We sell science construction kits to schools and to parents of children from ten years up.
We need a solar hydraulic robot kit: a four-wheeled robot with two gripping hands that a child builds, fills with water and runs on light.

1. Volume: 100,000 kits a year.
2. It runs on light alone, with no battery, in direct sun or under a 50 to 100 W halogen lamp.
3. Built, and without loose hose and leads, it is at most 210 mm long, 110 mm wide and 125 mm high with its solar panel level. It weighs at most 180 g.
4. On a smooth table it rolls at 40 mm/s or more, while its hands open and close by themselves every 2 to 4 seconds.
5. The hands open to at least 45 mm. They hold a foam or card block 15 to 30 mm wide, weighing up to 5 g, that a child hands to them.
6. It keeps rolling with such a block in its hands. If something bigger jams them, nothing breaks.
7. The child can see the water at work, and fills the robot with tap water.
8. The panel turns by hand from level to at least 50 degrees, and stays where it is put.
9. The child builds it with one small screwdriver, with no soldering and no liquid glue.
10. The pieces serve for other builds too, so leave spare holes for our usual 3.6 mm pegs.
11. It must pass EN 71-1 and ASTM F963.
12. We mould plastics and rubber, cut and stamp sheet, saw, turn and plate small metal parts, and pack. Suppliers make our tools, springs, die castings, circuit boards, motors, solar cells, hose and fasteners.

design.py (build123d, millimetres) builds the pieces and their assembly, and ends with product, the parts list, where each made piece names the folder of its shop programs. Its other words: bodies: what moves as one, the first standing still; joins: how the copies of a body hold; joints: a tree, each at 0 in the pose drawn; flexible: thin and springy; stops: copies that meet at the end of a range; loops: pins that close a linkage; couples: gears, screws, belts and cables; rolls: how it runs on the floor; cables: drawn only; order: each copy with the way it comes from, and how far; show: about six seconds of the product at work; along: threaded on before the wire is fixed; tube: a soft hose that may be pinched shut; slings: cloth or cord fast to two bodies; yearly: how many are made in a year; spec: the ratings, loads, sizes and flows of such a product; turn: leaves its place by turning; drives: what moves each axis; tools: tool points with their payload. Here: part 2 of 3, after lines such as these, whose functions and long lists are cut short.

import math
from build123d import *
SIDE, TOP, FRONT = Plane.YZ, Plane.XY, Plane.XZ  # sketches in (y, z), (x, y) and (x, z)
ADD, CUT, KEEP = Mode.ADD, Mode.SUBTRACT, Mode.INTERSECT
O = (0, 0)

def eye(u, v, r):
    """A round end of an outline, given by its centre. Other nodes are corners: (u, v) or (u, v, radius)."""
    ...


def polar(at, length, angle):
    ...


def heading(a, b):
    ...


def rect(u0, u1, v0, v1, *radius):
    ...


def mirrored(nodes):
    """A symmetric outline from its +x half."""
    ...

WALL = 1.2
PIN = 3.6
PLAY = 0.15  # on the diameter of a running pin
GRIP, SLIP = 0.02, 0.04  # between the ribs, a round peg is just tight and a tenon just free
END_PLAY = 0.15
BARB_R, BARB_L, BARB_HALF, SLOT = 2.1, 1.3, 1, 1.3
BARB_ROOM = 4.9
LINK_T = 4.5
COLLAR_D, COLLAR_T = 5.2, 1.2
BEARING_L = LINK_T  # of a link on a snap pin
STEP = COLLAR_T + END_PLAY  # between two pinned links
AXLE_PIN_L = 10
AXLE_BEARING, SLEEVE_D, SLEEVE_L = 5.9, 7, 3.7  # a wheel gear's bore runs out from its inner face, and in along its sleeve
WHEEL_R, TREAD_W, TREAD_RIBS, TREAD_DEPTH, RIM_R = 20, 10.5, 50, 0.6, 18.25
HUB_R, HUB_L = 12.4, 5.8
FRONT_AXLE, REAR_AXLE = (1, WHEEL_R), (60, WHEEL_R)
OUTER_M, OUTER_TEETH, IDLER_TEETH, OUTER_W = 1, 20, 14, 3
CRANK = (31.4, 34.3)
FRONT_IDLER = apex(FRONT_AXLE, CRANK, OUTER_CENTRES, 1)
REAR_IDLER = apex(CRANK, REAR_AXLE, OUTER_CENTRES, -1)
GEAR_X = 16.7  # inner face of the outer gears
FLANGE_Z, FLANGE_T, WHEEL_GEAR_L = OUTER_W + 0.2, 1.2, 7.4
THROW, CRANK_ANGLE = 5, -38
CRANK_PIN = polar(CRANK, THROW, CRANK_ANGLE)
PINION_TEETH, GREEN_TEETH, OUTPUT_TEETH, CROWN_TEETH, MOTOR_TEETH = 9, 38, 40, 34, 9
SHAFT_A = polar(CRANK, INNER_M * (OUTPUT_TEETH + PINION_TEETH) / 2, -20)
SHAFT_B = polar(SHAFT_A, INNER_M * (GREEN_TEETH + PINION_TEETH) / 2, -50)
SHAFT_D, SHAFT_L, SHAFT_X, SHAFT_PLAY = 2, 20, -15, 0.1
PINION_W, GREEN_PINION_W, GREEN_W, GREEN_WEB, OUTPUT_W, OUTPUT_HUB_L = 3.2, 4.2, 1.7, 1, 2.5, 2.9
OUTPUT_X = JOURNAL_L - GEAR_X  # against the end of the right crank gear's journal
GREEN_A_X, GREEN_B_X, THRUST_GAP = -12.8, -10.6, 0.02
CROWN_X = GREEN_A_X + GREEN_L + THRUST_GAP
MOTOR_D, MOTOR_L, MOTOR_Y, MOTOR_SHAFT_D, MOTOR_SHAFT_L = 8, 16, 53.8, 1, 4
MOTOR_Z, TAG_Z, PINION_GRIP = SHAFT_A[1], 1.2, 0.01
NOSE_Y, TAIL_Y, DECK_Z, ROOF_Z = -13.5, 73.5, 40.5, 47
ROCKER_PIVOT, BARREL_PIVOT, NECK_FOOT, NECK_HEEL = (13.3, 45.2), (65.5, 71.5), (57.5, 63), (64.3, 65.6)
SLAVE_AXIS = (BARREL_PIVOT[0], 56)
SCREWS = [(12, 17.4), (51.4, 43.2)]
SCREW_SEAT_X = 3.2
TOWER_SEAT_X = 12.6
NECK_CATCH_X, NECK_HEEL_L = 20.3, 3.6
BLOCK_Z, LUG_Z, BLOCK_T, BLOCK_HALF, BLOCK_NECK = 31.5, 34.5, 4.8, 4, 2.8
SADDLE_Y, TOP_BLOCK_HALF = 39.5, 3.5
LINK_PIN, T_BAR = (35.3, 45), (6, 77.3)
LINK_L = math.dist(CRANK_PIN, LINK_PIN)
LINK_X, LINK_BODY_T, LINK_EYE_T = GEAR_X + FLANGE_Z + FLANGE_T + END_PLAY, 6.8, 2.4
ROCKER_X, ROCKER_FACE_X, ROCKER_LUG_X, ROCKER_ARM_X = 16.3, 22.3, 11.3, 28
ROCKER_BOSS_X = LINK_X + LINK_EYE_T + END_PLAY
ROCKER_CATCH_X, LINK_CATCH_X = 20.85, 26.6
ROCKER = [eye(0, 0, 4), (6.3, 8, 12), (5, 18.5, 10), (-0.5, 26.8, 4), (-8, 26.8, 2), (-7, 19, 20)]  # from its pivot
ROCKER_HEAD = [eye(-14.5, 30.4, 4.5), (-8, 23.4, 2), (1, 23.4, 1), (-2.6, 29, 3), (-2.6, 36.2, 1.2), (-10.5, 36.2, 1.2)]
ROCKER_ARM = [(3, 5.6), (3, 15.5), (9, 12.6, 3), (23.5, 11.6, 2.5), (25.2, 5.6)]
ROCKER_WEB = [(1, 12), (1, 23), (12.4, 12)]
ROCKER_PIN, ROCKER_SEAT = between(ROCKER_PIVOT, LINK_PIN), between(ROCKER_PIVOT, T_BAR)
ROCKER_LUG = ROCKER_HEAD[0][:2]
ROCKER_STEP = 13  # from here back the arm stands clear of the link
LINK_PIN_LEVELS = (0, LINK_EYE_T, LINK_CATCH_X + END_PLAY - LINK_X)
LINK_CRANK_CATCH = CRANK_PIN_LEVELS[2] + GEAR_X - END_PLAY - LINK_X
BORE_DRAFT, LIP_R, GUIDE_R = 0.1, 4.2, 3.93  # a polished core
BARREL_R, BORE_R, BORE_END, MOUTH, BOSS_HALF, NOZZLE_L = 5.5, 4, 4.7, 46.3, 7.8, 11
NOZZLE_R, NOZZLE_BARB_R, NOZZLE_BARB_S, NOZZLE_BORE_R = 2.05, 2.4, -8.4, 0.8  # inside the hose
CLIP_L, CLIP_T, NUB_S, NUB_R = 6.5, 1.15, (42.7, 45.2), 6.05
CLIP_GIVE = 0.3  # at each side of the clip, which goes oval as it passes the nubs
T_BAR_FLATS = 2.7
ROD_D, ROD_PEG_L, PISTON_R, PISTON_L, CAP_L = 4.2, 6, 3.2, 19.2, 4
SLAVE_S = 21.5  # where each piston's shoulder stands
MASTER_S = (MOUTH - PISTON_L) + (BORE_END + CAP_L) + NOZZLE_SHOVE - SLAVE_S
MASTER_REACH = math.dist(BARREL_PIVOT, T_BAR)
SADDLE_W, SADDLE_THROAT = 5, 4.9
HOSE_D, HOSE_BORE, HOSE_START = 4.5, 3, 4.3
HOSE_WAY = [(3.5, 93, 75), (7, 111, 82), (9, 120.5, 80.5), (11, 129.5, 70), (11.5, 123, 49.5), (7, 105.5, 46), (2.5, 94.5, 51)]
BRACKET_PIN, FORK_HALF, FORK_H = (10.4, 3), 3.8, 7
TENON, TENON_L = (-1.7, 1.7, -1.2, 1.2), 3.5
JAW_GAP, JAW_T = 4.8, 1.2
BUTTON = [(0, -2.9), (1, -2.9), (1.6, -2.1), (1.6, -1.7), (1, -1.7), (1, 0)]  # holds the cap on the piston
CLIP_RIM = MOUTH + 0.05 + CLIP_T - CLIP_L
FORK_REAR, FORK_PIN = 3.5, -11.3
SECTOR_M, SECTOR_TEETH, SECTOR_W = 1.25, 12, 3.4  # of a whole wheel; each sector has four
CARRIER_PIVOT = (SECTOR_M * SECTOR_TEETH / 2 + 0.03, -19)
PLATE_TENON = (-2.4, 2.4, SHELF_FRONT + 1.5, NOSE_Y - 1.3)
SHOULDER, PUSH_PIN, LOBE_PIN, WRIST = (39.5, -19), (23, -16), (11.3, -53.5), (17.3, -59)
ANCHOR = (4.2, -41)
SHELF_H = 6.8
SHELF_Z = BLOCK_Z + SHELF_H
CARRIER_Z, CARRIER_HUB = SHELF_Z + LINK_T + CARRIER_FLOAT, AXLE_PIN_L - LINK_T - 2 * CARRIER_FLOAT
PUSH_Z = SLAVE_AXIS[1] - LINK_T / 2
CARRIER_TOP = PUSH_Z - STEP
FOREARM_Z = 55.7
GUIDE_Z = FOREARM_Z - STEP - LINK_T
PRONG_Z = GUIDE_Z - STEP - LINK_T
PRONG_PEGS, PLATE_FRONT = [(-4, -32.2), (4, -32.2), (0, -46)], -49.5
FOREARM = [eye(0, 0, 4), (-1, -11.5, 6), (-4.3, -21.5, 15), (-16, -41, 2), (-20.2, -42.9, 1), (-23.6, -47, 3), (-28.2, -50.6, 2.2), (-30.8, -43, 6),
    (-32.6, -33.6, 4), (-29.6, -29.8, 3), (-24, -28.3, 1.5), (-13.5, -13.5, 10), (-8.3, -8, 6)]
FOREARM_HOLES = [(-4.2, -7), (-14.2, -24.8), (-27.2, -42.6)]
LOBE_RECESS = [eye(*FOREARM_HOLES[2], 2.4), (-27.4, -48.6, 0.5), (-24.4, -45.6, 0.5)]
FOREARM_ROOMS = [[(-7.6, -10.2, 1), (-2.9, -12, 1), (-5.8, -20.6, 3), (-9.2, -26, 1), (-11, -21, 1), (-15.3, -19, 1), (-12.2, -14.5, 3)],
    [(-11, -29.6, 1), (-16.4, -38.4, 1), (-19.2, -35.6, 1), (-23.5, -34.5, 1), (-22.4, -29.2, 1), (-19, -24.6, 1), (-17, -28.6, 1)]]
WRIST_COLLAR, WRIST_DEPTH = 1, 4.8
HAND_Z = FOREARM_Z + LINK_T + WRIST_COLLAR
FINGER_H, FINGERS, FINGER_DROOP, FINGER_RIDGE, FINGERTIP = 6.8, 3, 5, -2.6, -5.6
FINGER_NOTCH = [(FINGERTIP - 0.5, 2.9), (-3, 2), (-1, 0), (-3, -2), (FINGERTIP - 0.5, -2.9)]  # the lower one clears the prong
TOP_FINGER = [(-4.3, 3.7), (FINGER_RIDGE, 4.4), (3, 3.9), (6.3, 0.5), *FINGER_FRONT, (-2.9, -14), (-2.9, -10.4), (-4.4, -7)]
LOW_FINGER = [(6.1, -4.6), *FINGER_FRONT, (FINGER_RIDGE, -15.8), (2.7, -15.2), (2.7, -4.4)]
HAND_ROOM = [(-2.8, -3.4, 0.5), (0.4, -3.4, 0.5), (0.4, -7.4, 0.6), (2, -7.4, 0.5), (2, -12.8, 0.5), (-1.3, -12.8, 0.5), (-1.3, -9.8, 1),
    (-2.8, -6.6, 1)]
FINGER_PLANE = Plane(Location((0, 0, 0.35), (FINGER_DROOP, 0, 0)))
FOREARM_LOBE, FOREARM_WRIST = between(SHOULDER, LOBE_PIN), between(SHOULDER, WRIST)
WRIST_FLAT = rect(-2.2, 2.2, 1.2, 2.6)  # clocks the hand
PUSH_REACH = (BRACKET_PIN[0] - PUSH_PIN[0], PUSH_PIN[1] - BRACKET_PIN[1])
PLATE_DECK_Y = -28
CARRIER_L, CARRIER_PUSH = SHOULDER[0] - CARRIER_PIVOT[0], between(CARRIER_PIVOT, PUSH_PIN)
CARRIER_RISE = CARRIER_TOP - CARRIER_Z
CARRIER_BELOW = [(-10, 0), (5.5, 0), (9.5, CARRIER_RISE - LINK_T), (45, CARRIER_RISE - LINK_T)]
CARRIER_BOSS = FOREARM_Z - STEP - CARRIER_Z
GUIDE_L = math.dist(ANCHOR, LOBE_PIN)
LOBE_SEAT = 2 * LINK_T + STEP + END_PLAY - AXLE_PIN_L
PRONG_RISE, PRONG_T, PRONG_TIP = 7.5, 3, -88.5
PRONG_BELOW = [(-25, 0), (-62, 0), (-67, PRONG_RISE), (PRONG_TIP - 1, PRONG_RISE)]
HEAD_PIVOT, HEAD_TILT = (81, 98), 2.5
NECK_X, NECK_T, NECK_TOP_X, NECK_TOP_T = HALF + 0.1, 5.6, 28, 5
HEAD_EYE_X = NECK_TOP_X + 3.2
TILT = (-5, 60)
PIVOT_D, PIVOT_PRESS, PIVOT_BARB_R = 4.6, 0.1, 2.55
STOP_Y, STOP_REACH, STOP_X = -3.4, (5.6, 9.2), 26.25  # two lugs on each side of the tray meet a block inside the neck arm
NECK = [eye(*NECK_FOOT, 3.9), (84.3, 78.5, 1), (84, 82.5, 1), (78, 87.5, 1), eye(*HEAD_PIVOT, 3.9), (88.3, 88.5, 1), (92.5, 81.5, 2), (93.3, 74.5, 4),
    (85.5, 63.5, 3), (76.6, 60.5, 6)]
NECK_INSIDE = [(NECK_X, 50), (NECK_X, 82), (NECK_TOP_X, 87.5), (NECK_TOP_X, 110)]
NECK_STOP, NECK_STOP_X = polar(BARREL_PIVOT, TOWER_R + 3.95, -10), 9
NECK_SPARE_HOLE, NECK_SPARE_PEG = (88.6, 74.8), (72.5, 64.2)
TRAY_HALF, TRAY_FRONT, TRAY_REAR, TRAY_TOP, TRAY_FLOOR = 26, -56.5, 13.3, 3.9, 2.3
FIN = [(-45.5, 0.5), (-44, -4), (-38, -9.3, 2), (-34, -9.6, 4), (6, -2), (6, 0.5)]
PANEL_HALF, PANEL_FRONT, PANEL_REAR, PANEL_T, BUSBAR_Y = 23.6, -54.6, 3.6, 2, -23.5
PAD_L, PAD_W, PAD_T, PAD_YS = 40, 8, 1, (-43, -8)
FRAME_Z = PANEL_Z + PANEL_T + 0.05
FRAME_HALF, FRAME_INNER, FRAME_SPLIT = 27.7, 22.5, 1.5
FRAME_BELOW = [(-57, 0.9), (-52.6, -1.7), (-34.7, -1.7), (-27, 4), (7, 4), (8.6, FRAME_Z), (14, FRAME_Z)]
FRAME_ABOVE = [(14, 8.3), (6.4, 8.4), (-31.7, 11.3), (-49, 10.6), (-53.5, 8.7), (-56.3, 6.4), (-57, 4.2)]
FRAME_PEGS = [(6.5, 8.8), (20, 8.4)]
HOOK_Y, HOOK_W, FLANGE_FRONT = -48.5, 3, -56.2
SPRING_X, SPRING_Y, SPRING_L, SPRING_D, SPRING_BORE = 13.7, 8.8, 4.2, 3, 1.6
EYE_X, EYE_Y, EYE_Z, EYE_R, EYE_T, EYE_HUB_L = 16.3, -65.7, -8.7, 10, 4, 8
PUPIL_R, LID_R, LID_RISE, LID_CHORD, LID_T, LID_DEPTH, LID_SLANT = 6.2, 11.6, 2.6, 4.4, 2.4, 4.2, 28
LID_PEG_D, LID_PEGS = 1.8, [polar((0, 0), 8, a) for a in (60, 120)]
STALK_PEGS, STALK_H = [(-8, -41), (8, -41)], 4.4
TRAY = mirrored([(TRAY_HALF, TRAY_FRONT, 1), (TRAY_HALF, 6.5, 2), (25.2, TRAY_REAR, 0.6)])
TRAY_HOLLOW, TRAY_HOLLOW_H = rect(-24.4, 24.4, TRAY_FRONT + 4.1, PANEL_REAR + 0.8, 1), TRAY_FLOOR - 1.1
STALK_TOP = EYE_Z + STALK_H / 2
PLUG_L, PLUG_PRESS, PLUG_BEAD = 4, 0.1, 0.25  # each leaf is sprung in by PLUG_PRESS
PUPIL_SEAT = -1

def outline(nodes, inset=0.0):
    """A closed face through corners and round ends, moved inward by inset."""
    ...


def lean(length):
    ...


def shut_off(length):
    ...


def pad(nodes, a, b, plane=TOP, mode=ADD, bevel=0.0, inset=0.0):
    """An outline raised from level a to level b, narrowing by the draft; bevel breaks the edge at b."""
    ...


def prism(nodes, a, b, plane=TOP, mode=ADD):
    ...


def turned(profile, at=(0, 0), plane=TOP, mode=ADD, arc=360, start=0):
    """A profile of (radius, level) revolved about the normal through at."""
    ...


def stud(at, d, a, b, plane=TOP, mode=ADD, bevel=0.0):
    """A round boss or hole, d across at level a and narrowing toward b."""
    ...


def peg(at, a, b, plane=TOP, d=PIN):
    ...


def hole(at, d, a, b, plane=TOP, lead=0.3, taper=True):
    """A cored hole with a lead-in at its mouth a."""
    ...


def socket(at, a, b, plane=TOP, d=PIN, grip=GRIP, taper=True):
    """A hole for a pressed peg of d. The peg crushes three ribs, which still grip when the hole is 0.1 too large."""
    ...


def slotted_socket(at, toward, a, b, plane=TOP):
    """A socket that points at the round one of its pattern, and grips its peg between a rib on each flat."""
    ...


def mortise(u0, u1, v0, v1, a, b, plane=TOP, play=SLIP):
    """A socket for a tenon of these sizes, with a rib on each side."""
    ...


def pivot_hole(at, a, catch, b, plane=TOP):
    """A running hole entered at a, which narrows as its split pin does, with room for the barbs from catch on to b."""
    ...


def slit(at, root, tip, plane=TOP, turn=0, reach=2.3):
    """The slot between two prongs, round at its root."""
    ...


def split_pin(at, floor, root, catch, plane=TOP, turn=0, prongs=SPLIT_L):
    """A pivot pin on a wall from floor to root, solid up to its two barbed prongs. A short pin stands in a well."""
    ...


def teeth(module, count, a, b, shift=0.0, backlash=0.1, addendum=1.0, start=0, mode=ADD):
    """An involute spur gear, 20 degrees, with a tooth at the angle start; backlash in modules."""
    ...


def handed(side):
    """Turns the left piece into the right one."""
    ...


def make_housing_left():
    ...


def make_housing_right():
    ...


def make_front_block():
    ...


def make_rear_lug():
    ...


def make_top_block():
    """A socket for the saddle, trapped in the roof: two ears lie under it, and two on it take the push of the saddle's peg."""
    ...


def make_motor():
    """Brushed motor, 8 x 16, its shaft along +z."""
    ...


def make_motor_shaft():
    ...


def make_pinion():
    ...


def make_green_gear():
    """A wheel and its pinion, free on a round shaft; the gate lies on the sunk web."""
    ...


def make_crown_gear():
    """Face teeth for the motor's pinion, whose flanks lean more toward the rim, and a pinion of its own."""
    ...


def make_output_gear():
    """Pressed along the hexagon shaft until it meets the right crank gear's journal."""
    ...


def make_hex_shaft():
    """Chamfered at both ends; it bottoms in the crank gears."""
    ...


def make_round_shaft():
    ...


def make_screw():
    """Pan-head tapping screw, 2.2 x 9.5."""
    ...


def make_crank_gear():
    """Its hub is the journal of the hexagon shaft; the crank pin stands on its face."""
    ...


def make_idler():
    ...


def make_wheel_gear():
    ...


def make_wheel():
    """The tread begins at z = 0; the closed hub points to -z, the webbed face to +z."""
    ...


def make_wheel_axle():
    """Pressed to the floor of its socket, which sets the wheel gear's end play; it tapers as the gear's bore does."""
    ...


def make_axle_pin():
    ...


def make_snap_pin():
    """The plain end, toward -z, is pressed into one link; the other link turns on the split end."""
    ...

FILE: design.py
# Links and rockers


def make_link():
    """From the crank pin at the origin to the rocker's pin on +x."""
    with BuildPart() as p:
        pad([eye(0, 0, 5.8), (6, -6.6, 15), eye(LINK_L, 0, 4.8), (6, 6.6, 15)], 0, LINK_BODY_T, bevel=1.2)
        prism([(LINK_L - 5.6, LINK_BODY_T), (LINK_L - 4.4, LINK_EYE_T), (LINK_L + 6, LINK_EYE_T), (LINK_L + 6, LINK_BODY_T)], -8, 8, FRONT, CUT)
        pad(rect(3.5, LINK_L - 6.7, -4.6, 4.6, 1.5), 0, LINK_BODY_T - WALL, mode=CUT)
        pivot_hole(O, 0, LINK_CRANK_CATCH, LINK_BODY_T)
        split_pin((LINK_L, 0), *LINK_PIN_LEVELS, turn=90)
    return p.part


def make_rocker(side):
    u, v = ROCKER_SEAT
    with BuildPart() as p:
        pad([(ROCKER_STEP, 5.6), (ROCKER_STEP, 12.3), *ROCKER_ARM[3:]], ROCKER_BOSS_X, ROCKER_X, SIDE)
        pad([*ROCKER_ARM[:3], (ROCKER_STEP + 0.5, 12.3), (ROCKER_STEP + 0.5, 5.6)], ROCKER_X, ROCKER_BOSS_X, SIDE)
        pad(ROCKER_ARM, ROCKER_BOSS_X, ROCKER_ARM_X, SIDE, bevel=0.5)
        pad([(17.2, 8), eye(*ROCKER_PIN, 3.8), (24.3, 8)], ROCKER_BOSS_X, ROCKER_ARM_X, SIDE, bevel=0.5)
        prism([(ROCKER_FACE_X - 1.5, 0), (ROCKER_FACE_X - 1.5, 7.5), (ROCKER_ARM_X + 0.5, 16.5), (ROCKER_ARM_X + 0.5, 0)], 4.5, 18, TOP, CUT)
        pad(ROCKER, ROCKER_X, ROCKER_FACE_X, SIDE, bevel=0.8)
        prism([(ROCKER_FACE_X + 0.2, 23.6), (ROCKER_X + 0.6, 27), (ROCKER_FACE_X + 0.2, 27)], -10, 10, FRONT, CUT)
        pad(ROCKER_WEB, ROCKER_X, ROCKER_X + 2.6, SIDE, bevel=0.6)
        pad(ROCKER_HEAD, ROCKER_X, ROCKER_LUG_X, SIDE, bevel=0.4)
        pad([(-2.9, 5, 1), (4.2, 5, 1), (4.6, 9, 5), (3.4, 18, 6), (0.8, 22, 1), (-5.6, 22, 1)], ROCKER_X, ROCKER_FACE_X - WALL, SIDE, CUT)
        pad([(14.6, 7, 0.6), (23.2, 7, 0.6), (22.3, 10.2, 1), (14.6, 10.8, 0.6)], ROCKER_X, ROCKER_BOSS_X + 0.4, SIDE, CUT)
        pad(rect(8.8, 12.6, 7, 10.9, 0.6), ROCKER_X, ROCKER_CATCH_X - 0.2, SIDE, CUT)
        pad([(-7.6, 24.7, 0.5), (-1.2, 24.7, 0.4), (-3.6, 28.4, 0.5), (-10, 28.4, 0.4)], ROCKER_LUG_X, ROCKER_X - WALL, SIDE, CUT)
        pivot_hole(O, ROCKER_X, ROCKER_CATCH_X, ROCKER_FACE_X, SIDE)
        pivot_hole(ROCKER_PIN, ROCKER_BOSS_X, LINK_CATCH_X, ROCKER_ARM_X, SIDE)
        hole(ROCKER_LUG, 4.2, ROCKER_LUG_X, ROCKER_X, SIDE)
        # Keyhole seat: the T-bar's flats pass its throat only while the rod stands upright
        hole(ROCKER_SEAT, PIN + PLAY, ROCKER_LUG_X, ROCKER_X, SIDE, taper=False)
        pad([(u - 1.5, v), (u + 1.5, v), (u + 1.5, v + 2.2), (u + 2.2, v + 4.4), (u - 2.2, v + 4.4), (u - 1.5, v + 2.2)], ROCKER_LUG_X, ROCKER_X,
            SIDE, CUT)
        handed(side)
    return p.part


def make_rocker_left():
    return make_rocker(1)


def make_rocker_right():
    return make_rocker(-1)


# Cylinders; their axes run along -y


def bore_radius(s):
    return BORE_R + (s - BORE_END) * math.tan(math.radians(BORE_DRAFT))


def waterway(less=0.0):
    """The profile of the bore and of the passage through the nozzle."""
    wall = [(bore_radius(MOUTH) + 0.3, MOUTH), (bore_radius(MOUTH - 0.8), MOUTH - 0.8), (BORE_R, BORE_END),
        (NOZZLE_BORE_R + 0.07, BORE_END - 0.9), (NOZZLE_BORE_R, 0), (NOZZLE_BORE_R + 0.1, -NOZZLE_L)]
    return [(0, MOUTH), *[(r - less, s) for r, s in wall], (0, -NOZZLE_L)]


def make_barrel(steel_safe=0.0):
    """Clear tube with a cross boss, a barbed nozzle and two nubs for the end clip."""
    with BuildPart() as p:
        turned([(0, MOUTH), (BARREL_R - 0.3, MOUTH), (BARREL_R, MOUTH - 0.4), (BARREL_R, BORE_END - 0.5), (2.9, 2), (2.6, -4), (NOZZLE_R, -4),
            (NOZZLE_R, NOZZLE_BARB_S), (NOZZLE_BARB_R, NOZZLE_BARB_S), (NOZZLE_BARB_R - 0.02, NOZZLE_BARB_S - 0.4), (HOSE_BORE / 2 - 0.1, -NOZZLE_L),
            (0, -NOZZLE_L)], plane=FRONT)
        # A pad for the gate, under the bore just past its closed end
        prism([(-BORE_END, -5), (-BORE_END - 0.4, -NUB_R - 0.15), (-BORE_END - 2.6, -NUB_R - 0.15), (-BORE_END - 3, -5)], -1, 1, SIDE)
        for side in (1, -1):
            stud(O, 7, 0, side * BOSS_HALF, SIDE, bevel=0.3)
            hole(O, PIN + PLAY + 0.02, side * BOSS_HALF, side * 2.2, SIDE)
            prism([(-NUB_S[0], side * 5), (-NUB_S[0], side * NUB_R), (-NUB_S[0] - 0.7, side * NUB_R), (-NUB_S[1], side * 5.4), (-NUB_S[1], side * 5)], -1,
                1, SIDE)
        turned(waterway(steel_safe), plane=FRONT, mode=CUT)
    return p.part


def clip_window(side, mode=CUT):
    """The opening that catches a nub; its sides lean as a shut-off."""
    catch, nodes = NUB_S[0] - 0.05, rect(-1.15, 1.15, side * 5.15, side * 7.25)
    return loft([FRONT.offset(s) * outline(nodes, -shut_off(s - catch)) for s in (CLIP_RIM + CLIP_L, catch)], ruled=True, mode=mode)


def make_end_clip():
    """Guides the rod and keeps the piston in."""
    face = CLIP_RIM + CLIP_L
    with BuildPart() as p:
        stud(O, 2 * BARREL_R + 2.5, CLIP_RIM, face, FRONT, bevel=0.4)
        pad(rect(-7.7, 7.7, -2.4, 2.4, 0.5), CLIP_RIM, face - 0.3, FRONT, bevel=0.3)
        pad([eye(x, 0, BARREL_R + 0.1) for x in (-CLIP_GIVE, CLIP_GIVE)], CLIP_RIM, face - CLIP_T, FRONT, CUT)
        stud(O, ROD_D + 0.3, face, face - CLIP_T, FRONT, CUT)
        for side in (1, -1):
            clip_window(side)
            pad(rect(side * 6.8, side * 8, -1.2, 1.2), face, CLIP_RIM + 1.2, FRONT, CUT)
    return p.part

def make_piston():
    """Level 0 is the shoulder behind the cap. Flats on its three guide rings keep the mould's seam and gate off the bore."""
    guide = lambda t: [(PISTON_R, t), (GUIDE_R, t), (GUIDE_R, t + 1.2), (PISTON_R, t + 1.2)]
    with BuildPart() as p:
        turned([*BUTTON, *guide(0)[1:], *guide(PISTON_L / 2), *guide(PISTON_L - 1.2)[:3], (0, PISTON_L)], plane=FRONT)
        for side in (1, -1):
            prism(rect(side * (GUIDE_R - 0.35), side * 5, -3, 3), 0, PISTON_L, FRONT, CUT)
        socket(O, PISTON_L, 2, FRONT)
    return p.part


def make_piston_cap():
    """Two lips back to back, one for pressure and one for suction, which the water spreads; 40 Shore A, wet with silicone oil.

    The bore presses each lip in by 0.15 to 0.2 with about 0.4 N, and the piston's rings let it stray by 0.1 at most.
    """
    lip = [(2, 2), (2.05, 0.45), (LIP_R - 1.4, 0.45), (LIP_R - 0.75, 1.95), (LIP_R - 0.1, 1.95), (LIP_R, 1.8), (LIP_R - 0.6, 0.3)]
    with BuildPart() as p:
        turned([(0, -CAP_L), *[(r, -CAP_L / 2 - h) for r, h in lip], *[(r, h - CAP_L / 2) for r, h in lip[::-1]], *BUTTON[::-1]], plane=FRONT)
    return p.part


def make_master_rod():
    """The T-bar lies on the x axis."""
    length, half = MASTER_REACH - MASTER_S - PISTON_L, ROCKER_LUG_X - END_PLAY
    with BuildPart() as p:
        turned(rect(0, ROD_D / 2, -length, 0), plane=FRONT)
        peg(O, -length, -length - ROD_PEG_L, FRONT)
        for side in (1, -1):
            turned([(0, 0), (2.7, 0), (2.7, side * half), (PIN / 2, side * half), (PIN / 2, side * (ROCKER_X + 0.2)), (3.1, side * (ROCKER_X + 0.2)),
                (3.1, side * 17.8), (2.1, side * 17.8), (2.1, side * 19.2), (3.1, side * 19.2), (3.1, side * 21, 0.6), (0, side * 21)], plane=SIDE)
            pad(rect(-half + 0.1, half - 0.1, -0.5, 2.9), 0, side * 2.8)
            pad(rect(-0.65, 0.65, 3.5, length - 1.5, 0.5), side * ROD_D / 2, side * 0.7, mode=CUT)
            for face in (1, -1):
                prism(rect(side * half, side * (ROCKER_X + 0.2), -2, 2), face * T_BAR_FLATS / 2, face * 2, mode=CUT)
        for x in (-7.5, -2.5, 2.5, 7.5):
            pad(rect(x - 1.9, x + 1.9, -1.3, 1.7, 0.4), 3, -1.2, mode=CUT)
    return p.part


def make_slave_rod():
    """The brackets' mortise lies on the x axis."""
    length = SLAVE_AXIS[0] - SLAVE_S - PISTON_L - BRACKET_PIN[1]
    with BuildPart() as p:
        for side in (1, -1):
            pad(rect(-FORK_HALF, FORK_HALF, FORK_PIN - FORK_H / 2, FORK_REAR), 0, side * FORK_H / 2, bevel=0.3)
        prism([eye(FORK_PIN, 0, FORK_H / 2 - 0.05), (FORK_PIN + 2, 4), (FORK_REAR + 1, 4), (FORK_REAR + 1, -4), (FORK_PIN + 2, -4)], -5, 5, SIDE,
            KEEP)
        for side in (1, -1):
            pad(rect(-2.2, 2.2, -16, -4.2, 0.8), side * FORK_H / 2, 0, mode=CUT)
            stud((0, 0), 4.2, side * FORK_H / 2, side * 2.2, mode=CUT)
            mortise(*TENON, side * FORK_HALF, 0, SIDE, play=-2 * GRIP)  # tight all round, as the push link also pulls sideways
        turned(rect(0, 1.6, -3, 3), (FORK_PIN, 0), SIDE)
        turned(rect(0, ROD_D / 2, -length, -FORK_REAR + 0.5), plane=FRONT)
        peg(O, -length, -length - ROD_PEG_L, FRONT)
    return p.part


def make_bracket():
    """Its back lies on x = 0, and its pin stands further out."""
    x, jaw, width = BRACKET_PIN[0] - FORK_HALF, JAW_GAP / 2, 3.5
    top = jaw + JAW_T
    section = [(0, top), (x + width, top), (x + width, jaw), (1.3, jaw), (1.3, -jaw), (x + width, -jaw), (x + width, -top), (1.3, -top), (1.3, -6.5),
        (0.3 - FORK_HALF, -6.5), (0.3 - FORK_HALF, -5.3), (0, -5.3)]
    with BuildPart() as p:
        for side in (1, -1):
            pad(section, 0, side * width, FRONT)
        prism([(-5, -4), (x - 2, -4), eye(x, 0, width - 0.1), (x - 2, 4), (-5, 4)], -8, 8, TOP, KEEP)
        turned([(0, -top + 0.3), (PIN / 2, -top + 0.3), (PIN / 2, top + 4), (2.15, top + 4.2), (2.15, top + 5), (1.7, top + 5.8), (0, top + 5.8)],
            (x, 0))
        prism(rect(x - SLOT / 2, x + SLOT / 2, -3, 3), top + 0.8, top + 6, mode=CUT)
        pad(rect(*TENON), 0.1, -TENON_L, SIDE, bevel=0.3)
    return p.part


def hose_loop():
    """The free length of the hose, from the master's nozzle round to the slave's."""
    ends = [Vector(spot(place, 0, NOZZLE_L + 1, 0)) for place in (MASTER, SLAVE)]
    return Edge.make_spline([ends[0], *map(Vector, HOSE_WAY), ends[1]], tangents=[Vector(direction(MASTER, 0, 1, 0)), Vector(0, -1, 0)])


def make_hose():
    """Drawn as fitted: each end is stretched by a third over its nozzle and grips it with 1.6 bar, and with 2 on the barb."""
    loop, free = hose_loop(), -NOZZLE_L - 1
    bore = [(NOZZLE_R - 0.03, -HOSE_START), (NOZZLE_R - 0.03, NOZZLE_BARB_S + 0.9), (NOZZLE_BARB_R - 0.03, NOZZLE_BARB_S),
        (NOZZLE_BARB_R - 0.03, NOZZLE_BARB_S - 0.4), (HOSE_BORE / 2, 0.2 - NOZZLE_L), (HOSE_BORE / 2, free)]
    skin = [(math.sqrt(r ** 2 + (HOSE_D ** 2 - HOSE_BORE ** 2) / 4), s) for r, s in bore]
    with BuildPart() as p:
        with BuildSketch(Plane(loop @ 0, z_dir=loop % 0)):
            Circle(HOSE_D / 2)
            Circle(HOSE_BORE / 2, mode=CUT)
        sweep(path=loop)
        for end, way in ((0, -1), (1, 1)):
            turned(bore + skin[::-1], plane=Plane(loop @ end, z_dir=(loop % end) * way).offset(-free))
    return p.part


def make_saddle():
    """A C-clip that holds the slave barrel level, while the towers' pins take its thrust."""
    foot = ROOF_Z - SLAVE_AXIS[1]
    with BuildPart() as p:
        for side in (1, -1):
            stud(O, 2 * BARREL_R + 2.6, 0, side * SADDLE_W / 2, FRONT)
            pad(rect(-4.8, 4.8, foot, foot + 1.4), 0, side * SADDLE_W / 2, FRONT)
            pad(rect(-2.4, 2.4, foot + 1, -BARREL_R), 0, side * SADDLE_W / 2, FRONT)
        for side in (1, -1):
            stud(O, 2 * BARREL_R + 0.02, side * SADDLE_W / 2, 0, FRONT, CUT)
        prism(mirrored([(SADDLE_THROAT, 0), (SADDLE_THROAT, 2.7), (BARREL_R, 3.5), (8, 3.5), (8, 8)]), -3, 3, FRONT, CUT)
        peg(O, foot + 0.1, foot - 3.3)
    return p.part


# Arms


def make_push_link():
    """From the right bracket's pin at the origin to the right carrier."""
    with BuildPart() as p:
        pad([eye(0, 0, 3.4), (-4.9, -7, 6), (-7.6, -30.5, 1), (-0.9, -30.5, 1), (1.6, -7, 6)], 0, LINK_T, bevel=0.3)
        pad([eye(*PUSH_REACH, 3.6), (-5, PUSH_REACH[1] - 3), (-5, PUSH_REACH[1] + 3)], 0, BEARING_L, bevel=0.3)
        pad([(-3.6, -7, 0.6), (-5.2, -23.5, 0.6), (-1.8, -23.5, 0.6), (0, -7, 0.6)], LINK_T, 1.5, mode=CUT)
        pad(rect(-5.3, -3, -32, -26, 0.8), LINK_T, 0, mode=CUT)
        pivot_hole(PUSH_REACH, 0, BEARING_L, BEARING_L)
        hole(O, PIN + PLAY, LINK_T, 0, taper=False)
        # The clip's throat lies square to the line of force, so that neither a push nor a pull opens it
        throat = Plane(Rot(0, 0, heading(O, PUSH_REACH) + 90))
        pad([(0, 1.55), (2.2, 1.55), (4.8, 2.4), (4.8, -2.4), (2.2, -1.55), (0, -1.55)], LINK_T, 0, throat, CUT)
    return p.part


def make_carrier_plate():
    """Stands on the front block and carries the crossbar's pivots and the prong."""
    x, y = CARRIER_PIVOT
    deck = PRONG_Z - SHELF_Z
    with BuildPart() as p:
        pad(mirrored([(3.6, PLATE_FRONT, 2), (4.4, -38.5, 2), (7.6, -35.5, 2), (7.6, -26, 2), (x + 3.7, y - 3, 3), (x + 3.7, NOSE_Y - 0.1, 3)]), 0, deck)
        prism([(NOSE_Y, 0), (NOSE_Y, LINK_T), (PLATE_DECK_Y, LINK_T), (PLATE_DECK_Y - 0.8, deck), (PLATE_FRONT - 1, deck), *plate_below()], -12, 12,
            SIDE, KEEP)
        pad(rect(*PLATE_TENON, 0.5), 0.1, 0.3 - SHELF_H, bevel=0.3)
        stud((0, sum(PLATE_TENON[2:]) / 2), 2.4, LINK_T, -3, mode=CUT)
        for side in (1, -1):
            socket((side * x, y), LINK_T, 0)
        *rear, front = PRONG_PEGS  # the front socket locates the prong, and the slots behind it take up the shrinkage
        socket(front, deck, deck - LINK_T)
        for at in rear:
            slotted_socket(at, front, deck, deck - LINK_T)
    return p.part


def plate_below():
    rise = PRONG_Z - SHELF_Z - LINK_T
    return [(PLATE_FRONT - 1, rise), (PLATE_DECK_Y - 1.8, rise), (PLATE_DECK_Y + 2.2, 0)]


def make_carrier(side):
    """Half of the crossbar. The two halves mesh at their pivots, so that both arms move alike."""
    low, pitch = CARRIER_RISE - LINK_T, 360 / SECTOR_TEETH
    tooth = 180 + side * pitch / 4
    with BuildPart() as p:
        pad([eye(0, 0, 3.8), eye(CARRIER_L, 0, 3.9)], 0, CARRIER_BOSS)
        prism([*CARRIER_BELOW, (45, CARRIER_BOSS), (CARRIER_L - 3.4, CARRIER_BOSS), (CARRIER_L - 4.6, CARRIER_RISE), (9, CARRIER_RISE),
            (4, CARRIER_HUB), (-10, CARRIER_HUB)], -5, 5, FRONT, KEEP)
        wheel = teeth(SECTOR_M, SECTOR_TEETH, 0, SECTOR_W, backlash=0.04, addendum=0.9, start=tooth, mode=Mode.PRIVATE)
        add(wheel & turned(rect(0, 10, 0, SECTOR_W), mode=Mode.PRIVATE, arc=4 * pitch, start=tooth - 2.5 * pitch))
        hole(O, PIN + PLAY, CARRIER_HUB, 0, taper=False)
        pivot_hole((CARRIER_L, 0), CARRIER_BOSS, CARRIER_BOSS - BEARING_L, low)
        pad([eye(CARRIER_PUSH[0], 0, 3.6), eye(*CARRIER_PUSH, 3.6)], low, CARRIER_RISE)
        socket(CARRIER_PUSH, CARRIER_RISE, low)
        stud((CARRIER_PUSH[0] + 7, 0), PIN, CARRIER_RISE, low, mode=CUT)
        handed(side)
    return p.part


def make_carrier_left():
    return make_carrier(1)


def make_carrier_right():
    return make_carrier(-1)


def make_guide_link():
    """Ties a forearm's lobe to the prong, so that the arm swings out as its shoulder goes back."""
    with BuildPart() as p:
        pad([eye(0, 0, 3.5), eye(GUIDE_L, 0, 3.5)], 0, LINK_T)
        stud((GUIDE_L, 0), 6, LINK_T, LINK_T + COLLAR_T)
        pivot_hole(O, 0, BEARING_L, LINK_T)
        hole((GUIDE_L, 0), PIN + PLAY, LINK_T + COLLAR_T, LOBE_SEAT, taper=False)
        stud((GUIDE_L, 0), COLLAR_D + 0.3, 0, LOBE_SEAT, mode=CUT)
        stud((5.4, 0), 3, 0, -COLLAR_T, bevel=0.3)  # a skid on the prong, which takes the arm's weight off the pin
    return p.part


def make_prong():
    """Its deck, on which the guide links turn and slide."""
    top = PRONG_RISE + PRONG_T
    with BuildPart() as p:
        pad(mirrored([(7.8, PLATE_DECK_Y - 0.3, 2), (11, -39, 5), (10.6, -46.5, 4), (3.4, -49, 2), (3.4, -66, 20), (2.2, PRONG_TIP, 1.6)]), 0, top)
        prism([*PRONG_BELOW, (PRONG_TIP - 1, top), (-65, top), (-60.4, LINK_T), (-25, LINK_T)], -12, 12, SIDE, KEEP)
        pad([(-2.1, -68.5, 0.5), (2.1, -68.5, 0.5), (1.1, PRONG_TIP + 2, 0.5), (-1.1, PRONG_TIP + 2, 0.5)], top, top - 0.7, mode=CUT)
        for side in (1, -1):
            socket((side * ANCHOR[0], ANCHOR[1]), LINK_T, 0)
        for at in PRONG_PEGS:
            peg(at, 0, 0.2 - LINK_T)
    return p.part


def make_forearm(side):
    seat = LINK_T + WRIST_COLLAR
    with BuildPart() as p:
        pad(FOREARM, 0, LINK_T, bevel=0.4)
        for nodes in FOREARM_ROOMS:
            pad(nodes, 0, LINK_T - WALL, mode=CUT)
        stud(FOREARM_WRIST, 6.2, LINK_T - 0.4, seat)
        peg(FOREARM_WRIST, seat, seat + 4.6)
        prism([(u + FOREARM_WRIST[0], v + FOREARM_WRIST[1]) for u, v in WRIST_FLAT], seat + 1.7, seat + 5, mode=CUT)
        stud(FOREARM_WRIST, PIN, 0, LINK_T, mode=CUT)
        socket(O, 0, LINK_T)
        socket(FOREARM_LOBE, 0, LINK_T)
        pad(LOBE_RECESS, LINK_T, LINK_T - 0.8, mode=CUT)
        for at in FOREARM_HOLES:
            hole(at, PIN, LINK_T, 0)
        handed(side)
    return p.part


def make_forearm_left():
    return make_forearm(1)


def make_forearm_right():
    return make_forearm(-1)


def faceted(nodes):
    """A finger's plan at its top and bottom, where back, knuckle and tip are cut away."""
    return [(u - 1.2 * (u > 5) + 2.4 * (u == FINGERTIP), v + 1.5 * (v < -18) + 0.5 * (u > 5 and v < -12)) for u, v in nodes]


def finger_notches(mode=CUT):
    """The notches between the pointed fingertips."""
    return [prism([(u, v - k * FINGER_H) for u, v in FINGER_NOTCH], 14, 22, Plane(FINGER_PLANE.location * FRONT.location), mode)
        for k in range(FINGERS - 1)]


def make_hand(side):
    """Three faceted fingers; the top one carries the socket."""
    low = (1 - FINGERS) * FINGER_H
    with BuildPart() as p:
        for k in range(FINGERS):
            nodes = LOW_FINGER if k else TOP_FINGER
            sections = ((0, faceted(nodes)), (2.2, nodes), (FINGER_H - 2.2, nodes), (FINGER_H, faceted(nodes)))
            loft([FINGER_PLANE.offset(h - k * FINGER_H) * outline(n) for h, n in sections], ruled=True)
        taper = [(-6, lean(3.4)), (FINGER_RIDGE, 0), (8, lean(10.6))]
        prism([(u, low + t + 0.02) for u, t in taper] + [(u, FINGER_H - t - 0.02) for u, t in taper[::-1]], -8, 25,
            Plane(FINGER_PLANE.location * FRONT.location), KEEP)
        finger_notches()
        # The heel under the last finger, 1 mm short so that the core of the room above it passes
        prism(rect(0.8, 3.2, -7.6, -4.9), low + 0.1, low + 0.1 + WALL, FINGER_PLANE)
        stud(O, 6, 1, 0)
        pad(HAND_ROOM, -1.5, 4.2, mode=CUT)
        socket(O, 0, WRIST_DEPTH)
        prism(rect(-1.7, 1.7, WRIST_FLAT[0][1] + 0.02, 2.4), 1.8, WRIST_DEPTH)
        hole(O, 4.2, FINGER_H + 0.6, WRIST_DEPTH)
        for face, floor in ((-4.5, -3.1), (6.4, 4.4)):
            stud((0, FINGER_H / 2), 2, face, floor, SIDE, CUT)
        handed(side)
    return p.part


def make_hand_left():
    return make_hand(1)


def make_hand_right():
    return make_hand(-1)


# Neck and head


def tilted(at, tilt):
    """Where a point of the tray lies at that tilt."""
    return polar(HEAD_PIVOT, math.hypot(*at), heading(O, at) - HEAD_TILT - tilt)


def make_neck(side):
    face, top = NECK_X + NECK_T, NECK_TOP_X + NECK_TOP_T
    with BuildPart() as p:
        pad(NECK, NECK_X, top, SIDE, bevel=0.4)
        prism([*NECK_INSIDE, (top + 1, 110), (top + 1, 87.6), (face, 80), (face, 50)], -100, -50, FRONT, KEEP)
        stud(NECK_STOP, 7.4, NECK_X, NECK_STOP_X, SIDE, bevel=0.3)
        stud(NECK_STOP, 7.4, NECK_X, face - 0.3, SIDE)
        stud(NECK_SPARE_PEG, 4.2, face, 30.5, SIDE, bevel=0.4)
        stud(NECK_SPARE_PEG, 1.8, 30.5, 25.5, SIDE, CUT)
        stud(NECK_SPARE_PEG, PIN, NECK_X, face - WALL, SIDE, CUT)
        pad([(78.4, 63, 1), (84.4, 65, 1.5), (87.8, 70.2, 1), (84.6, 72.4, 1), (84, 76.4, 0.8), (78.4, 73.3, 1)], NECK_X, face - WALL, SIDE, CUT)
        hole(NECK_SPARE_HOLE, PIN, face, NECK_X, SIDE)
        hole(NECK_STOP, PIN + 0.1, face, NECK_STOP_X, SIDE)
        hole(NECK_FOOT, PIN + SLIP, NECK_X, NECK_CATCH_X, SIDE)
        stud(NECK_FOOT, BARB_ROOM, face, NECK_CATCH_X, SIDE, CUT)
        socket(NECK_HEEL, NECK_X, NECK_X + NECK_HEEL_L, SIDE)
        stud(NECK_HEEL, PIN + 0.2, face, NECK_X + NECK_HEEL_L, SIDE, CUT)
        block = [tilted((STOP_Y - lean(r), -r), TILT[0]) for r in STOP_REACH] + [tilted((r, 0), TILT[1]) for r in STOP_REACH[::-1]]
        pad(block, NECK_TOP_X, STOP_X, SIDE)
        hole(HEAD_PIVOT, PIVOT_D, NECK_TOP_X, HEAD_EYE_X, SIDE, taper=False)
        stud(HEAD_PIVOT, 2 * PIVOT_BARB_R + 0.3, top, HEAD_EYE_X, SIDE, CUT)
        handed(side)
    return p.part


def make_neck_left():
    return make_neck(1)


def make_neck_right():
    return make_neck(-1)


def tray_pivot(side):
    """A split peg whose prongs press in the neck's eye and catch behind it, so that the tray ties the two arms together."""
    r, shoulder, catch = PIVOT_D / 2 - 0.05, NECK_TOP_X - 0.1, HEAD_EYE_X + 0.1
    pad_r, tip = PIVOT_D / 2 + PIVOT_PRESS, catch + BARB_L
    along = lambda nodes: [(u, side * x) for u, x in nodes]
    turned(along([(0, 24.5), (2.6, 24.5), (2.6, shoulder), (r, shoulder), (r, tip - 0.4), (r - 0.4, tip), (0, tip)]), O, SIDE)
    for a in (-30, 150):
        turned(along([(1.5, catch - 1.4), (r - 0.05, catch - 1.4), (pad_r, catch - 0.9), (pad_r, catch), (PIVOT_BARB_R, catch),
            (PIVOT_BARB_R, catch + 0.3), (r - 0.2, tip), (1.5, tip)]), O, SIDE, arc=60, start=a)
    slit(O, side * (TRAY_HALF + 0.1), side * tip, SIDE, reach=3)
    pad(rect(side * 24.4, side * shoulder, STOP_Y - 2.8, STOP_Y), 0, -STOP_REACH[1])
    pad(rect(side * 25, side * shoulder, -STOP_Y, STOP_REACH[1]), 0, 3.3)


def make_tray():
    """Holds the panel, and tilts on two pegs in the neck arms."""
    with BuildPart() as p:
        pad(TRAY, 0, FRAME_Z - 0.05)
        prism(rect(-30, 30, TRAY_FRONT - 1, PANEL_REAR + 0.2), TRAY_TOP, FRAME_Z, mode=CUT)
        prism(rect(-PANEL_HALF - 0.2, PANEL_HALF + 0.2, PANEL_FRONT - 0.2, PANEL_REAR + 0.2), TRAY_FLOOR, TRAY_TOP, mode=CUT)
        prism(TRAY_HOLLOW, 0, TRAY_HOLLOW_H, mode=CUT)
        pad(rect(-TRAY_HALF + 0.1, TRAY_HALF - 0.1, TRAY_FRONT, TRAY_FRONT + 4, 1), 0, -3.6, bevel=1.5)
        pad(rect(-5, 5, TRAY_FRONT - 1.3, TRAY_FRONT + 1, 0.5), 0, 3, bevel=0.9)
        pad(rect(-5, 5, TRAY_FRONT - 1.3, TRAY_FRONT + 1, 0.5), 0, -3.2)
        for side in (1, -1):
            fin = pad(rect(side * 24.4, side * TRAY_HALF, -47, 6.4), 0, -10, mode=Mode.PRIVATE)
            add(fin & prism(FIN, -30, 30, SIDE, Mode.PRIVATE))
            tray_pivot(side)
            turned([(0, side * 24.5), (2.9, side * 24.5), (2.9, side * 26.5), (2.1, side * 26.5), (2.1, side * 31.6, 0.45), (0, side * 31.6)],
                (-10, 0), SIDE)  # a spare peg
            prism(rect(side * SPRING_X - 1.7, side * SPRING_X + 1.7, 0, TRAY_REAR + 1), TRAY_TOP, FRAME_Z, mode=CUT)
            pad(rect(side * 10.2, side * 16.3, 6, 11.7, 0.8), 0, TRAY_TOP - WALL, mode=CUT)
            for x, y in FRAME_PEGS:
                socket((side * x, y), FRAME_Z - 0.05, 0)
        pad(rect(-3, 3, 6, 11.7, 0.8), 0, TRAY_TOP, mode=CUT)
        for side in (1, -1):  # vents under the panel
            prism(rect(side * 2, side * 21.5, -35.5, -14, 2), 0, TRAY_FLOOR, mode=CUT)
        for at in STALK_PEGS:
            stud(at, 6.4, TRAY_FLOOR - 1, STALK_TOP)
            socket(at, STALK_TOP, 0.6)
    return p.part


def hook_window(mode=CUT):
    """The opening over the hook. Under the flange, its three free sides lean as a shut-off."""
    tip, top, sections = -0.1, 12, []
    for z in (tip, FRAME_Z, top):
        free = shut_off(min(z, FRAME_Z) - tip) + lean(max(z - FRAME_Z, 0))
        half = HOOK_W / 2 + 0.05 + free
        sections.append(TOP.offset(z) * outline(rect(TRAY_HALF - 0.75 - free, TRAY_HALF + 0.27 + lean(z - tip), HOOK_Y - half, HOOK_Y + half)))
    return loft(sections, ruled=True, mode=mode)


def flange_front(z):
    """The flange's front end, which leans as a shut-off down the inside of the skirt."""
    return FLANGE_FRONT + math.copysign(shut_off(z - FRAME_Z), z - FRAME_Z), z


def make_frame(side):
    """Half of the rim that holds the panel down: pegged at the back, hooked under the tray at the front."""
    inner, low = TRAY_HALF + 0.15, FRAME_BELOW[1][1]
    with BuildPart() as p:
        pad([(FRAME_INNER, -57), (FRAME_HALF, -57), (FRAME_HALF, 6.8), (25.8, TRAY_REAR + 0.3), (FRAME_SPLIT, TRAY_REAR + 0.3),
            (FRAME_SPLIT, PANEL_REAR - 0.6), (FRAME_INNER, PANEL_REAR - 0.6, 1.5)], low, 12)
        prism([(-58, 1.5), *FRAME_BELOW[1:], *FRAME_ABOVE[:-1], (-58, 2.7)], 0, 30, SIDE, KEEP)
        pad(rect(-5, inner, -60, 16), low - 0.1, FRAME_Z, mode=CUT, inset=-0.05)
        loft([TOP.offset(z) * outline(rect(0, inner + 0.2 - lean(8 - z), -60, flange_front(z)[0])) for z in (8, low)], ruled=True, mode=CUT)
        prism([(FRAME_INNER - 1, 6.2), (FRAME_INNER + 3, 12.2), (FRAME_INNER - 1, 12.2)], -PANEL_REAR + 2, 60, FRONT, CUT)
        prism([(FRAME_HALF + 0.5, 8.6), (FRAME_HALF - 2, 12.2), (FRAME_HALF + 0.5, 12.2)], -20, 60, FRONT, CUT)
        prism([(PANEL_REAR - 1.1, 6), (PANEL_REAR + 1.6, 9), (PANEL_REAR - 1.1, 9)], 0, FRAME_INNER - 1, SIDE, CUT)
        pad(rect(SPRING_X - 2, SPRING_X + 2, SPRING_Y - 1.7, 16, 0.8), 9, FRAME_Z - 0.1, mode=CUT)
        for at in FRAME_PEGS:
            peg(at, FRAME_Z, 1)
        prism([(inner + 0.3, -0.1), (TRAY_HALF - 0.45, -0.1), (TRAY_HALF - 0.45, -0.5), (inner + 0.1, low), (inner + 0.3, low)], -HOOK_Y - HOOK_W / 2,
            -HOOK_Y + HOOK_W / 2, FRONT)
        hook_window()
        handed(side)
    return p.part


def make_frame_left():
    return make_frame(1)


def make_frame_right():
    return make_frame(-1)


def make_panel():
    with BuildPart() as p:
        prism(rect(-PANEL_HALF, PANEL_HALF, PANEL_FRONT, PANEL_REAR, 1), 0, PANEL_T)
        chamfer(p.edges().group_by(Axis.Z)[-1], 0.5)
    return p.part


def make_busbar():
    """The tinned ribbon that joins the cell's collector lines."""
    with BuildPart() as p:
        Box(2 * FRAME_INNER - 1, 1.8, 0.2, align=(Align.CENTER, Align.CENTER, Align.MIN))
    return p.part


def make_spring_terminal():
    """A close-wound coil along +y, on a tag that is soldered to the panel."""
    with BuildPart() as p:
        turned(rect(SPRING_BORE / 2, SPRING_D / 2, -SPRING_L, 0), plane=FRONT)
        prism(rect(-0.8, 0.8, PANEL_REAR - SPRING_Y, 1), -SPRING_D / 2, 0.4 - SPRING_D / 2)
    return p.part


def make_lead_plug():
    """A slit spring pin crimped on the lead's end. Its two leaves press in the coil, and their bead catches behind it."""
    r, tip = SPRING_BORE / 2 - 0.05, SPRING_L + 1.3
    pressed, bead = SPRING_BORE / 2 + PLUG_PRESS, SPRING_BORE / 2 + PLUG_BEAD
    with BuildPart() as p:
        turned([(0, tip), (0.6, tip), (bead, SPRING_L + 0.4), (pressed, SPRING_L), (pressed, SPRING_L - 0.8), (r, SPRING_L - 1.8), (r, 0), (1, 0),
            (1, -PLUG_L), (0, -PLUG_L)], plane=FRONT)
        prism(rect(-0.35, 0.35, -2, 2), -1.5, tip, FRONT, CUT)
        for v in (1, -1):
            prism(rect(-2, 2, v * 0.55, v * 2), 0, tip, FRONT, CUT)
    return p.part


def make_foam_pad():
    with BuildPart() as p:
        prism(rect(-PAD_L / 2, PAD_L / 2, -PAD_W / 2, PAD_W / 2), 0, PAD_T)
    return p.part


def make_eye_bracket():
    front, y, w = EYE_Y + EYE_HUB_L, STALK_PEGS[0][1], STALK_H / 2
    with BuildPart() as p:
        for side in (1, -1):
            pad(mirrored([(EYE_X + w, y + w + 0.6, 3), (EYE_X + w, front), (EYE_X - w, front), (EYE_X - w, y - w, 1)]), 0, side * w, bevel=0.3)
        for side in (1, -1):
            peg((side * EYE_X, 0), -front - 0.1, -front + 3.6, FRONT)
        for at in STALK_PEGS:
            peg(at, w - 0.1, w + 4.5)
    return p.part


def make_eye_ring():
    """Its rim's face is z = 0, and it looks toward +z."""
    with BuildPart() as p:
        turned([(0, PUPIL_SEAT), (PUPIL_R + 0.2, PUPIL_SEAT), (EYE_R - 1.2, -0.4), (EYE_R - 1, 0), (EYE_R - 0.3, 0), (EYE_R - 0.05, -0.3),
            (EYE_R, -EYE_T), (EYE_R - 1.3, -EYE_T), (EYE_R - 1.35, -2.3), (3.2, -2.3), (3.1, -EYE_HUB_L), (0, -EYE_HUB_L)])
        socket(O, PUPIL_SEAT, -EYE_T)
        socket(O, -EYE_HUB_L, -EYE_T)
        for at in LID_PEGS:
            stud(at, 3.6, -2, -EYE_T)
            socket(at, -0.4, -EYE_T, d=LID_PEG_D)
    return p.part


def make_pupil():
    with BuildPart() as p:
        with BuildSketch(Plane.XZ):
            with BuildLine():
                ThreePointArc((PUPIL_R, 0.6), (PUPIL_R * 0.6, 2.3), (0, 3))
                Polyline((0, 3), (0, 0), (PUPIL_R, 0), (PUPIL_R, 0.6))
            make_face()
        revolve(axis=Axis.Z)
        peg(O, 0, -2.8)
    return p.part


def make_eyelid():
    """A hood over the ring's upper edge; z = 0 lies on the ring's face."""
    with BuildPart() as p:
        stud((0, LID_RISE), 2 * LID_R, -LID_DEPTH, LID_T, bevel=0.3)
        stud(O, 2 * EYE_R + 0.5, -LID_DEPTH, 0, mode=CUT)
        pad(rect(-15, 15, LID_CHORD, 15), -LID_DEPTH, LID_T, mode=KEEP)
        stud(O, 2 * PUPIL_R + 0.4, 0, 1.1, mode=CUT)
        for at in LID_PEGS:
            stud(at, LID_PEG_D, 0, -3.2, bevel=0.2)
    return p.part


# Places


def on_axle(x, at, angle=0, side=1):
    """Local z along the robot's width, local x at angle above the backward direction."""
    return Plane((x, *at), x_dir=(0, *polar(O, 1, angle)), z_dir=(side, 0, 0)).location


def meshing(angle, count, at, other_count, other_at, near=0):
    """The angle, closest to near, at which the other gear's teeth fall into this gear's gaps."""
    line, pitch = heading(at, other_at), 360 / other_count
    found = line + 180 + pitch / 2 - (angle - line) * count / other_count
    return found + round((near - found) / pitch) * pitch


def plan(at, z, side=1, angle=0, flip=False):
    return Location((side * at[0], at[1], z), (180 * flip, 0, angle))


def spot(place, x, y, z):
    return [round(v, 2) for v in (place * Pos(x, y, z)).position]


def direction(place, x, y, z):
    return [round(v, 3) for v in (place * Pos(x, y, z)).position - place.position]


SIDES = (1, -1)
GREEN_A_ANGLE = meshing(CRANK_ANGLE, OUTPUT_TEETH, CRANK, PINION_TEETH, SHAFT_A)
GREEN_B_ANGLE = meshing(GREEN_A_ANGLE, GREEN_TEETH, SHAFT_A, PINION_TEETH, SHAFT_B)
CROWN_ANGLE = meshing(GREEN_B_ANGLE, GREEN_TEETH, SHAFT_B, PINION_TEETH, SHAFT_A)
PINION_ANGLE = (CROWN_ANGLE * CROWN_TEETH + 180) / MOTOR_TEETH

FRONT_IDLER_ANGLE, REAR_IDLER_ANGLE = (meshing(CRANK_ANGLE, OUTER_TEETH, CRANK, IDLER_TEETH, at) for at in (FRONT_IDLER, REAR_IDLER))
FRONT_ANGLE = meshing(FRONT_IDLER_ANGLE, IDLER_TEETH, FRONT_IDLER, OUTER_TEETH, FRONT_AXLE, 0)
REAR_ANGLE = meshing(REAR_IDLER_ANGLE, IDLER_TEETH, REAR_IDLER, OUTER_TEETH, REAR_AXLE, 150)
MOTOR = Location((0, MOTOR_Y, MOTOR_Z), (90, 0, 0))
MASTER = Location((0, *BARREL_PIVOT), (heading(T_BAR, BARREL_PIVOT), 0, 0))
SLAVE = Location((0, *SLAVE_AXIS))
HEAD = Location((0, *HEAD_PIVOT), (-HEAD_TILT, 0, 0))
EYES = [HEAD * Location((side * EYE_X, EYE_Y, EYE_Z), (90, 0, side * LID_SLANT)) for side in SIDES]
WHEEL_GEARS = [on_axle(side * GEAR_X, at, angle, side) for at, angle in ((FRONT_AXLE, FRONT_ANGLE), (REAR_AXLE, REAR_ANGLE)) for side in SIDES]
HUB_INWARD, HUB_OUTWARD = Pos(0, 0, WHEEL_GEAR_L + HUB_L), Pos(0, 0, WHEEL_GEAR_L + HUB_L + TREAD_W) * Rot(180, 0, 0)

if __name__ == "__main__":
    shaft, screw, green, crank_gear = make_round_shaft(), make_screw(), make_green_gear(), make_crank_gear()
    idler, wheel_gear, wheel, wheel_axle = make_idler(), make_wheel_gear(), make_wheel(), make_wheel_axle()
    axle_pin, snap_pin, link, bracket, guide_link = make_axle_pin(), make_snap_pin(), make_link(), make_bracket(), make_guide_link()
    barrel, end_clip, piston, cap = make_barrel(), make_end_clip(), make_piston(), make_piston_cap()
    foam_pad, terminal, plug, ring, pupil, eyelid = make_foam_pad(), make_spring_terminal(), make_lead_plug(), make_eye_ring(), make_pupil(), make_eyelid()
    pistons = [MASTER * Pos(0, -MASTER_S, 0), SLAVE * Pos(0, -SLAVE_S, 0)]
    assembly = Compound(children=[
        make_housing_left(),  # Housing left-1
        make_housing_right(),  # Housing right-1
        *[on_axle(SCREW_SEAT_X, at) * screw for at in SCREWS],  # Screw
        Pos(0, 0, BLOCK_Z) * make_front_block(),  # Front block-1
        Pos(0, SADDLE_Y, ROOF_Z) * make_top_block(),  # Top block-1
        Pos(0, TAIL_Y, LUG_Z) * make_rear_lug(),  # Rear lug-1
        MOTOR * make_motor(),  # Motor-1
        MOTOR * make_motor_shaft(),  # Motor shaft-1
        MOTOR * Pos(0, 0, MOTOR_SHAFT_L - PINION_W) * Rot(0, 0, 180 - PINION_ANGLE) * make_pinion(),  # Pinion-1
        *[on_axle(SHAFT_X, at) * shaft for at in (SHAFT_A, SHAFT_B)],  # Round shaft
        on_axle(CROWN_X, SHAFT_A, CROWN_ANGLE) * make_crown_gear(),  # Crown gear-1
        on_axle(GREEN_A_X, SHAFT_A, GREEN_A_ANGLE) * green,  # Green gear-1
        on_axle(GREEN_B_X, SHAFT_B, GREEN_B_ANGLE) * green,  # Green gear-2
        on_axle(OUTPUT_X, CRANK, CRANK_ANGLE) * make_output_gear(),  # Output gear-1
        on_axle(0, CRANK, CRANK_ANGLE) * make_hex_shaft(),  # Hex shaft-1
        *[on_axle(side * GEAR_X, CRANK, CRANK_ANGLE, side) * crank_gear for side in SIDES],  # Crank gear
        *[on_axle(side * GEAR_X, at, angle, side) * idler for at, angle in ((FRONT_IDLER, FRONT_IDLER_ANGLE), (REAR_IDLER, REAR_IDLER_ANGLE)) for side in SIDES],  # Idler
        *[place * wheel_gear for place in WHEEL_GEARS],  # Wheel gear
        *[place * fit * wheel for place, fit in zip(WHEEL_GEARS, (HUB_INWARD, HUB_INWARD, HUB_OUTWARD, HUB_OUTWARD))],  # Wheel
        *[place * Pos(0, 0, AXLE_BEARING + END_PLAY) * wheel_axle for place in WHEEL_GEARS],  # Wheel axle
        *[on_axle(side * TOWER_SEAT_X, at, 0, side) * axle_pin for at in (BARREL_PIVOT, SLAVE_AXIS) for side in SIDES],  # Axle pin
        *[on_axle(side * LINK_X, CRANK_PIN, heading(CRANK_PIN, LINK_PIN), side) * link for side in SIDES],  # Link
        Pos(0, *ROCKER_PIVOT) * make_rocker_left(),  # Rocker left-1
        Pos(0, *ROCKER_PIVOT) * make_rocker_right(),  # Rocker right-1
        *[place * barrel for place in (MASTER, SLAVE)],  # Barrel
        *[place * end_clip for place in (MASTER, SLAVE)],  # End clip
        *[place * piston for place in pistons],  # Piston
        *[place * cap for place in pistons],  # Piston cap
        MASTER * Pos(0, -MASTER_REACH, 0) * make_master_rod(),  # Master rod-1
        Pos(0, BRACKET_PIN[1], SLAVE_AXIS[1]) * make_slave_rod(),  # Slave rod-1
        make_hose(),  # Hose-1
        Pos(0, SADDLE_Y, SLAVE_AXIS[1]) * make_saddle(),  # Saddle-1
        *[plan((FORK_HALF, BRACKET_PIN[1]), SLAVE_AXIS[1], side, 90 - 90 * side) * bracket for side in SIDES],  # Bracket
        plan(BRACKET_PIN, PUSH_Z, -1) * make_push_link(),  # Push link-1
        Pos(0, 0, SHELF_Z) * make_carrier_plate(),  # Carrier plate-1
        plan(CARRIER_PIVOT, CARRIER_Z) * make_carrier_left(),  # Carrier left-1
        plan(CARRIER_PIVOT, CARRIER_Z, -1) * make_carrier_right(),  # Carrier right-1
        Pos(0, 0, PRONG_Z) * make_prong(),  # Prong-1
        *[plan(ANCHOR, GUIDE_Z, side, -90 + side * (90 + heading(ANCHOR, LOBE_PIN))) * guide_link for side in SIDES],  # Guide link
        plan(SHOULDER, FOREARM_Z) * make_forearm_left(),  # Forearm left-1
        plan(SHOULDER, FOREARM_Z, -1) * make_forearm_right(),  # Forearm right-1
        plan(WRIST, HAND_Z) * make_hand_left(),  # Hand left-1
        plan(WRIST, HAND_Z, -1) * make_hand_right(),  # Hand right-1
        *[plan(ANCHOR, GUIDE_Z - STEP, side) * snap_pin for side in SIDES],  # Snap pin
        *[plan(SHOULDER, FOREARM_Z, side, flip=True) * snap_pin for side in SIDES],  # Snap pin
        plan(PUSH_PIN, CARRIER_TOP, -1) * snap_pin,  # Snap pin-5
        *[plan(LOBE_PIN, GUIDE_Z + LOBE_SEAT - END_PLAY, side, flip=True) * axle_pin for side in SIDES],  # Axle pin
        *[plan(CARRIER_PIVOT, SHELF_Z + AXLE_PIN_L, side) * axle_pin for side in SIDES],  # Axle pin
        make_neck_left(),  # Neck left-1
        make_neck_right(),  # Neck right-1
        HEAD * make_tray(),  # Tray-1
        *[HEAD * Pos(0, y, TRAY_FLOOR) * foam_pad for y in PAD_YS],  # Foam pad
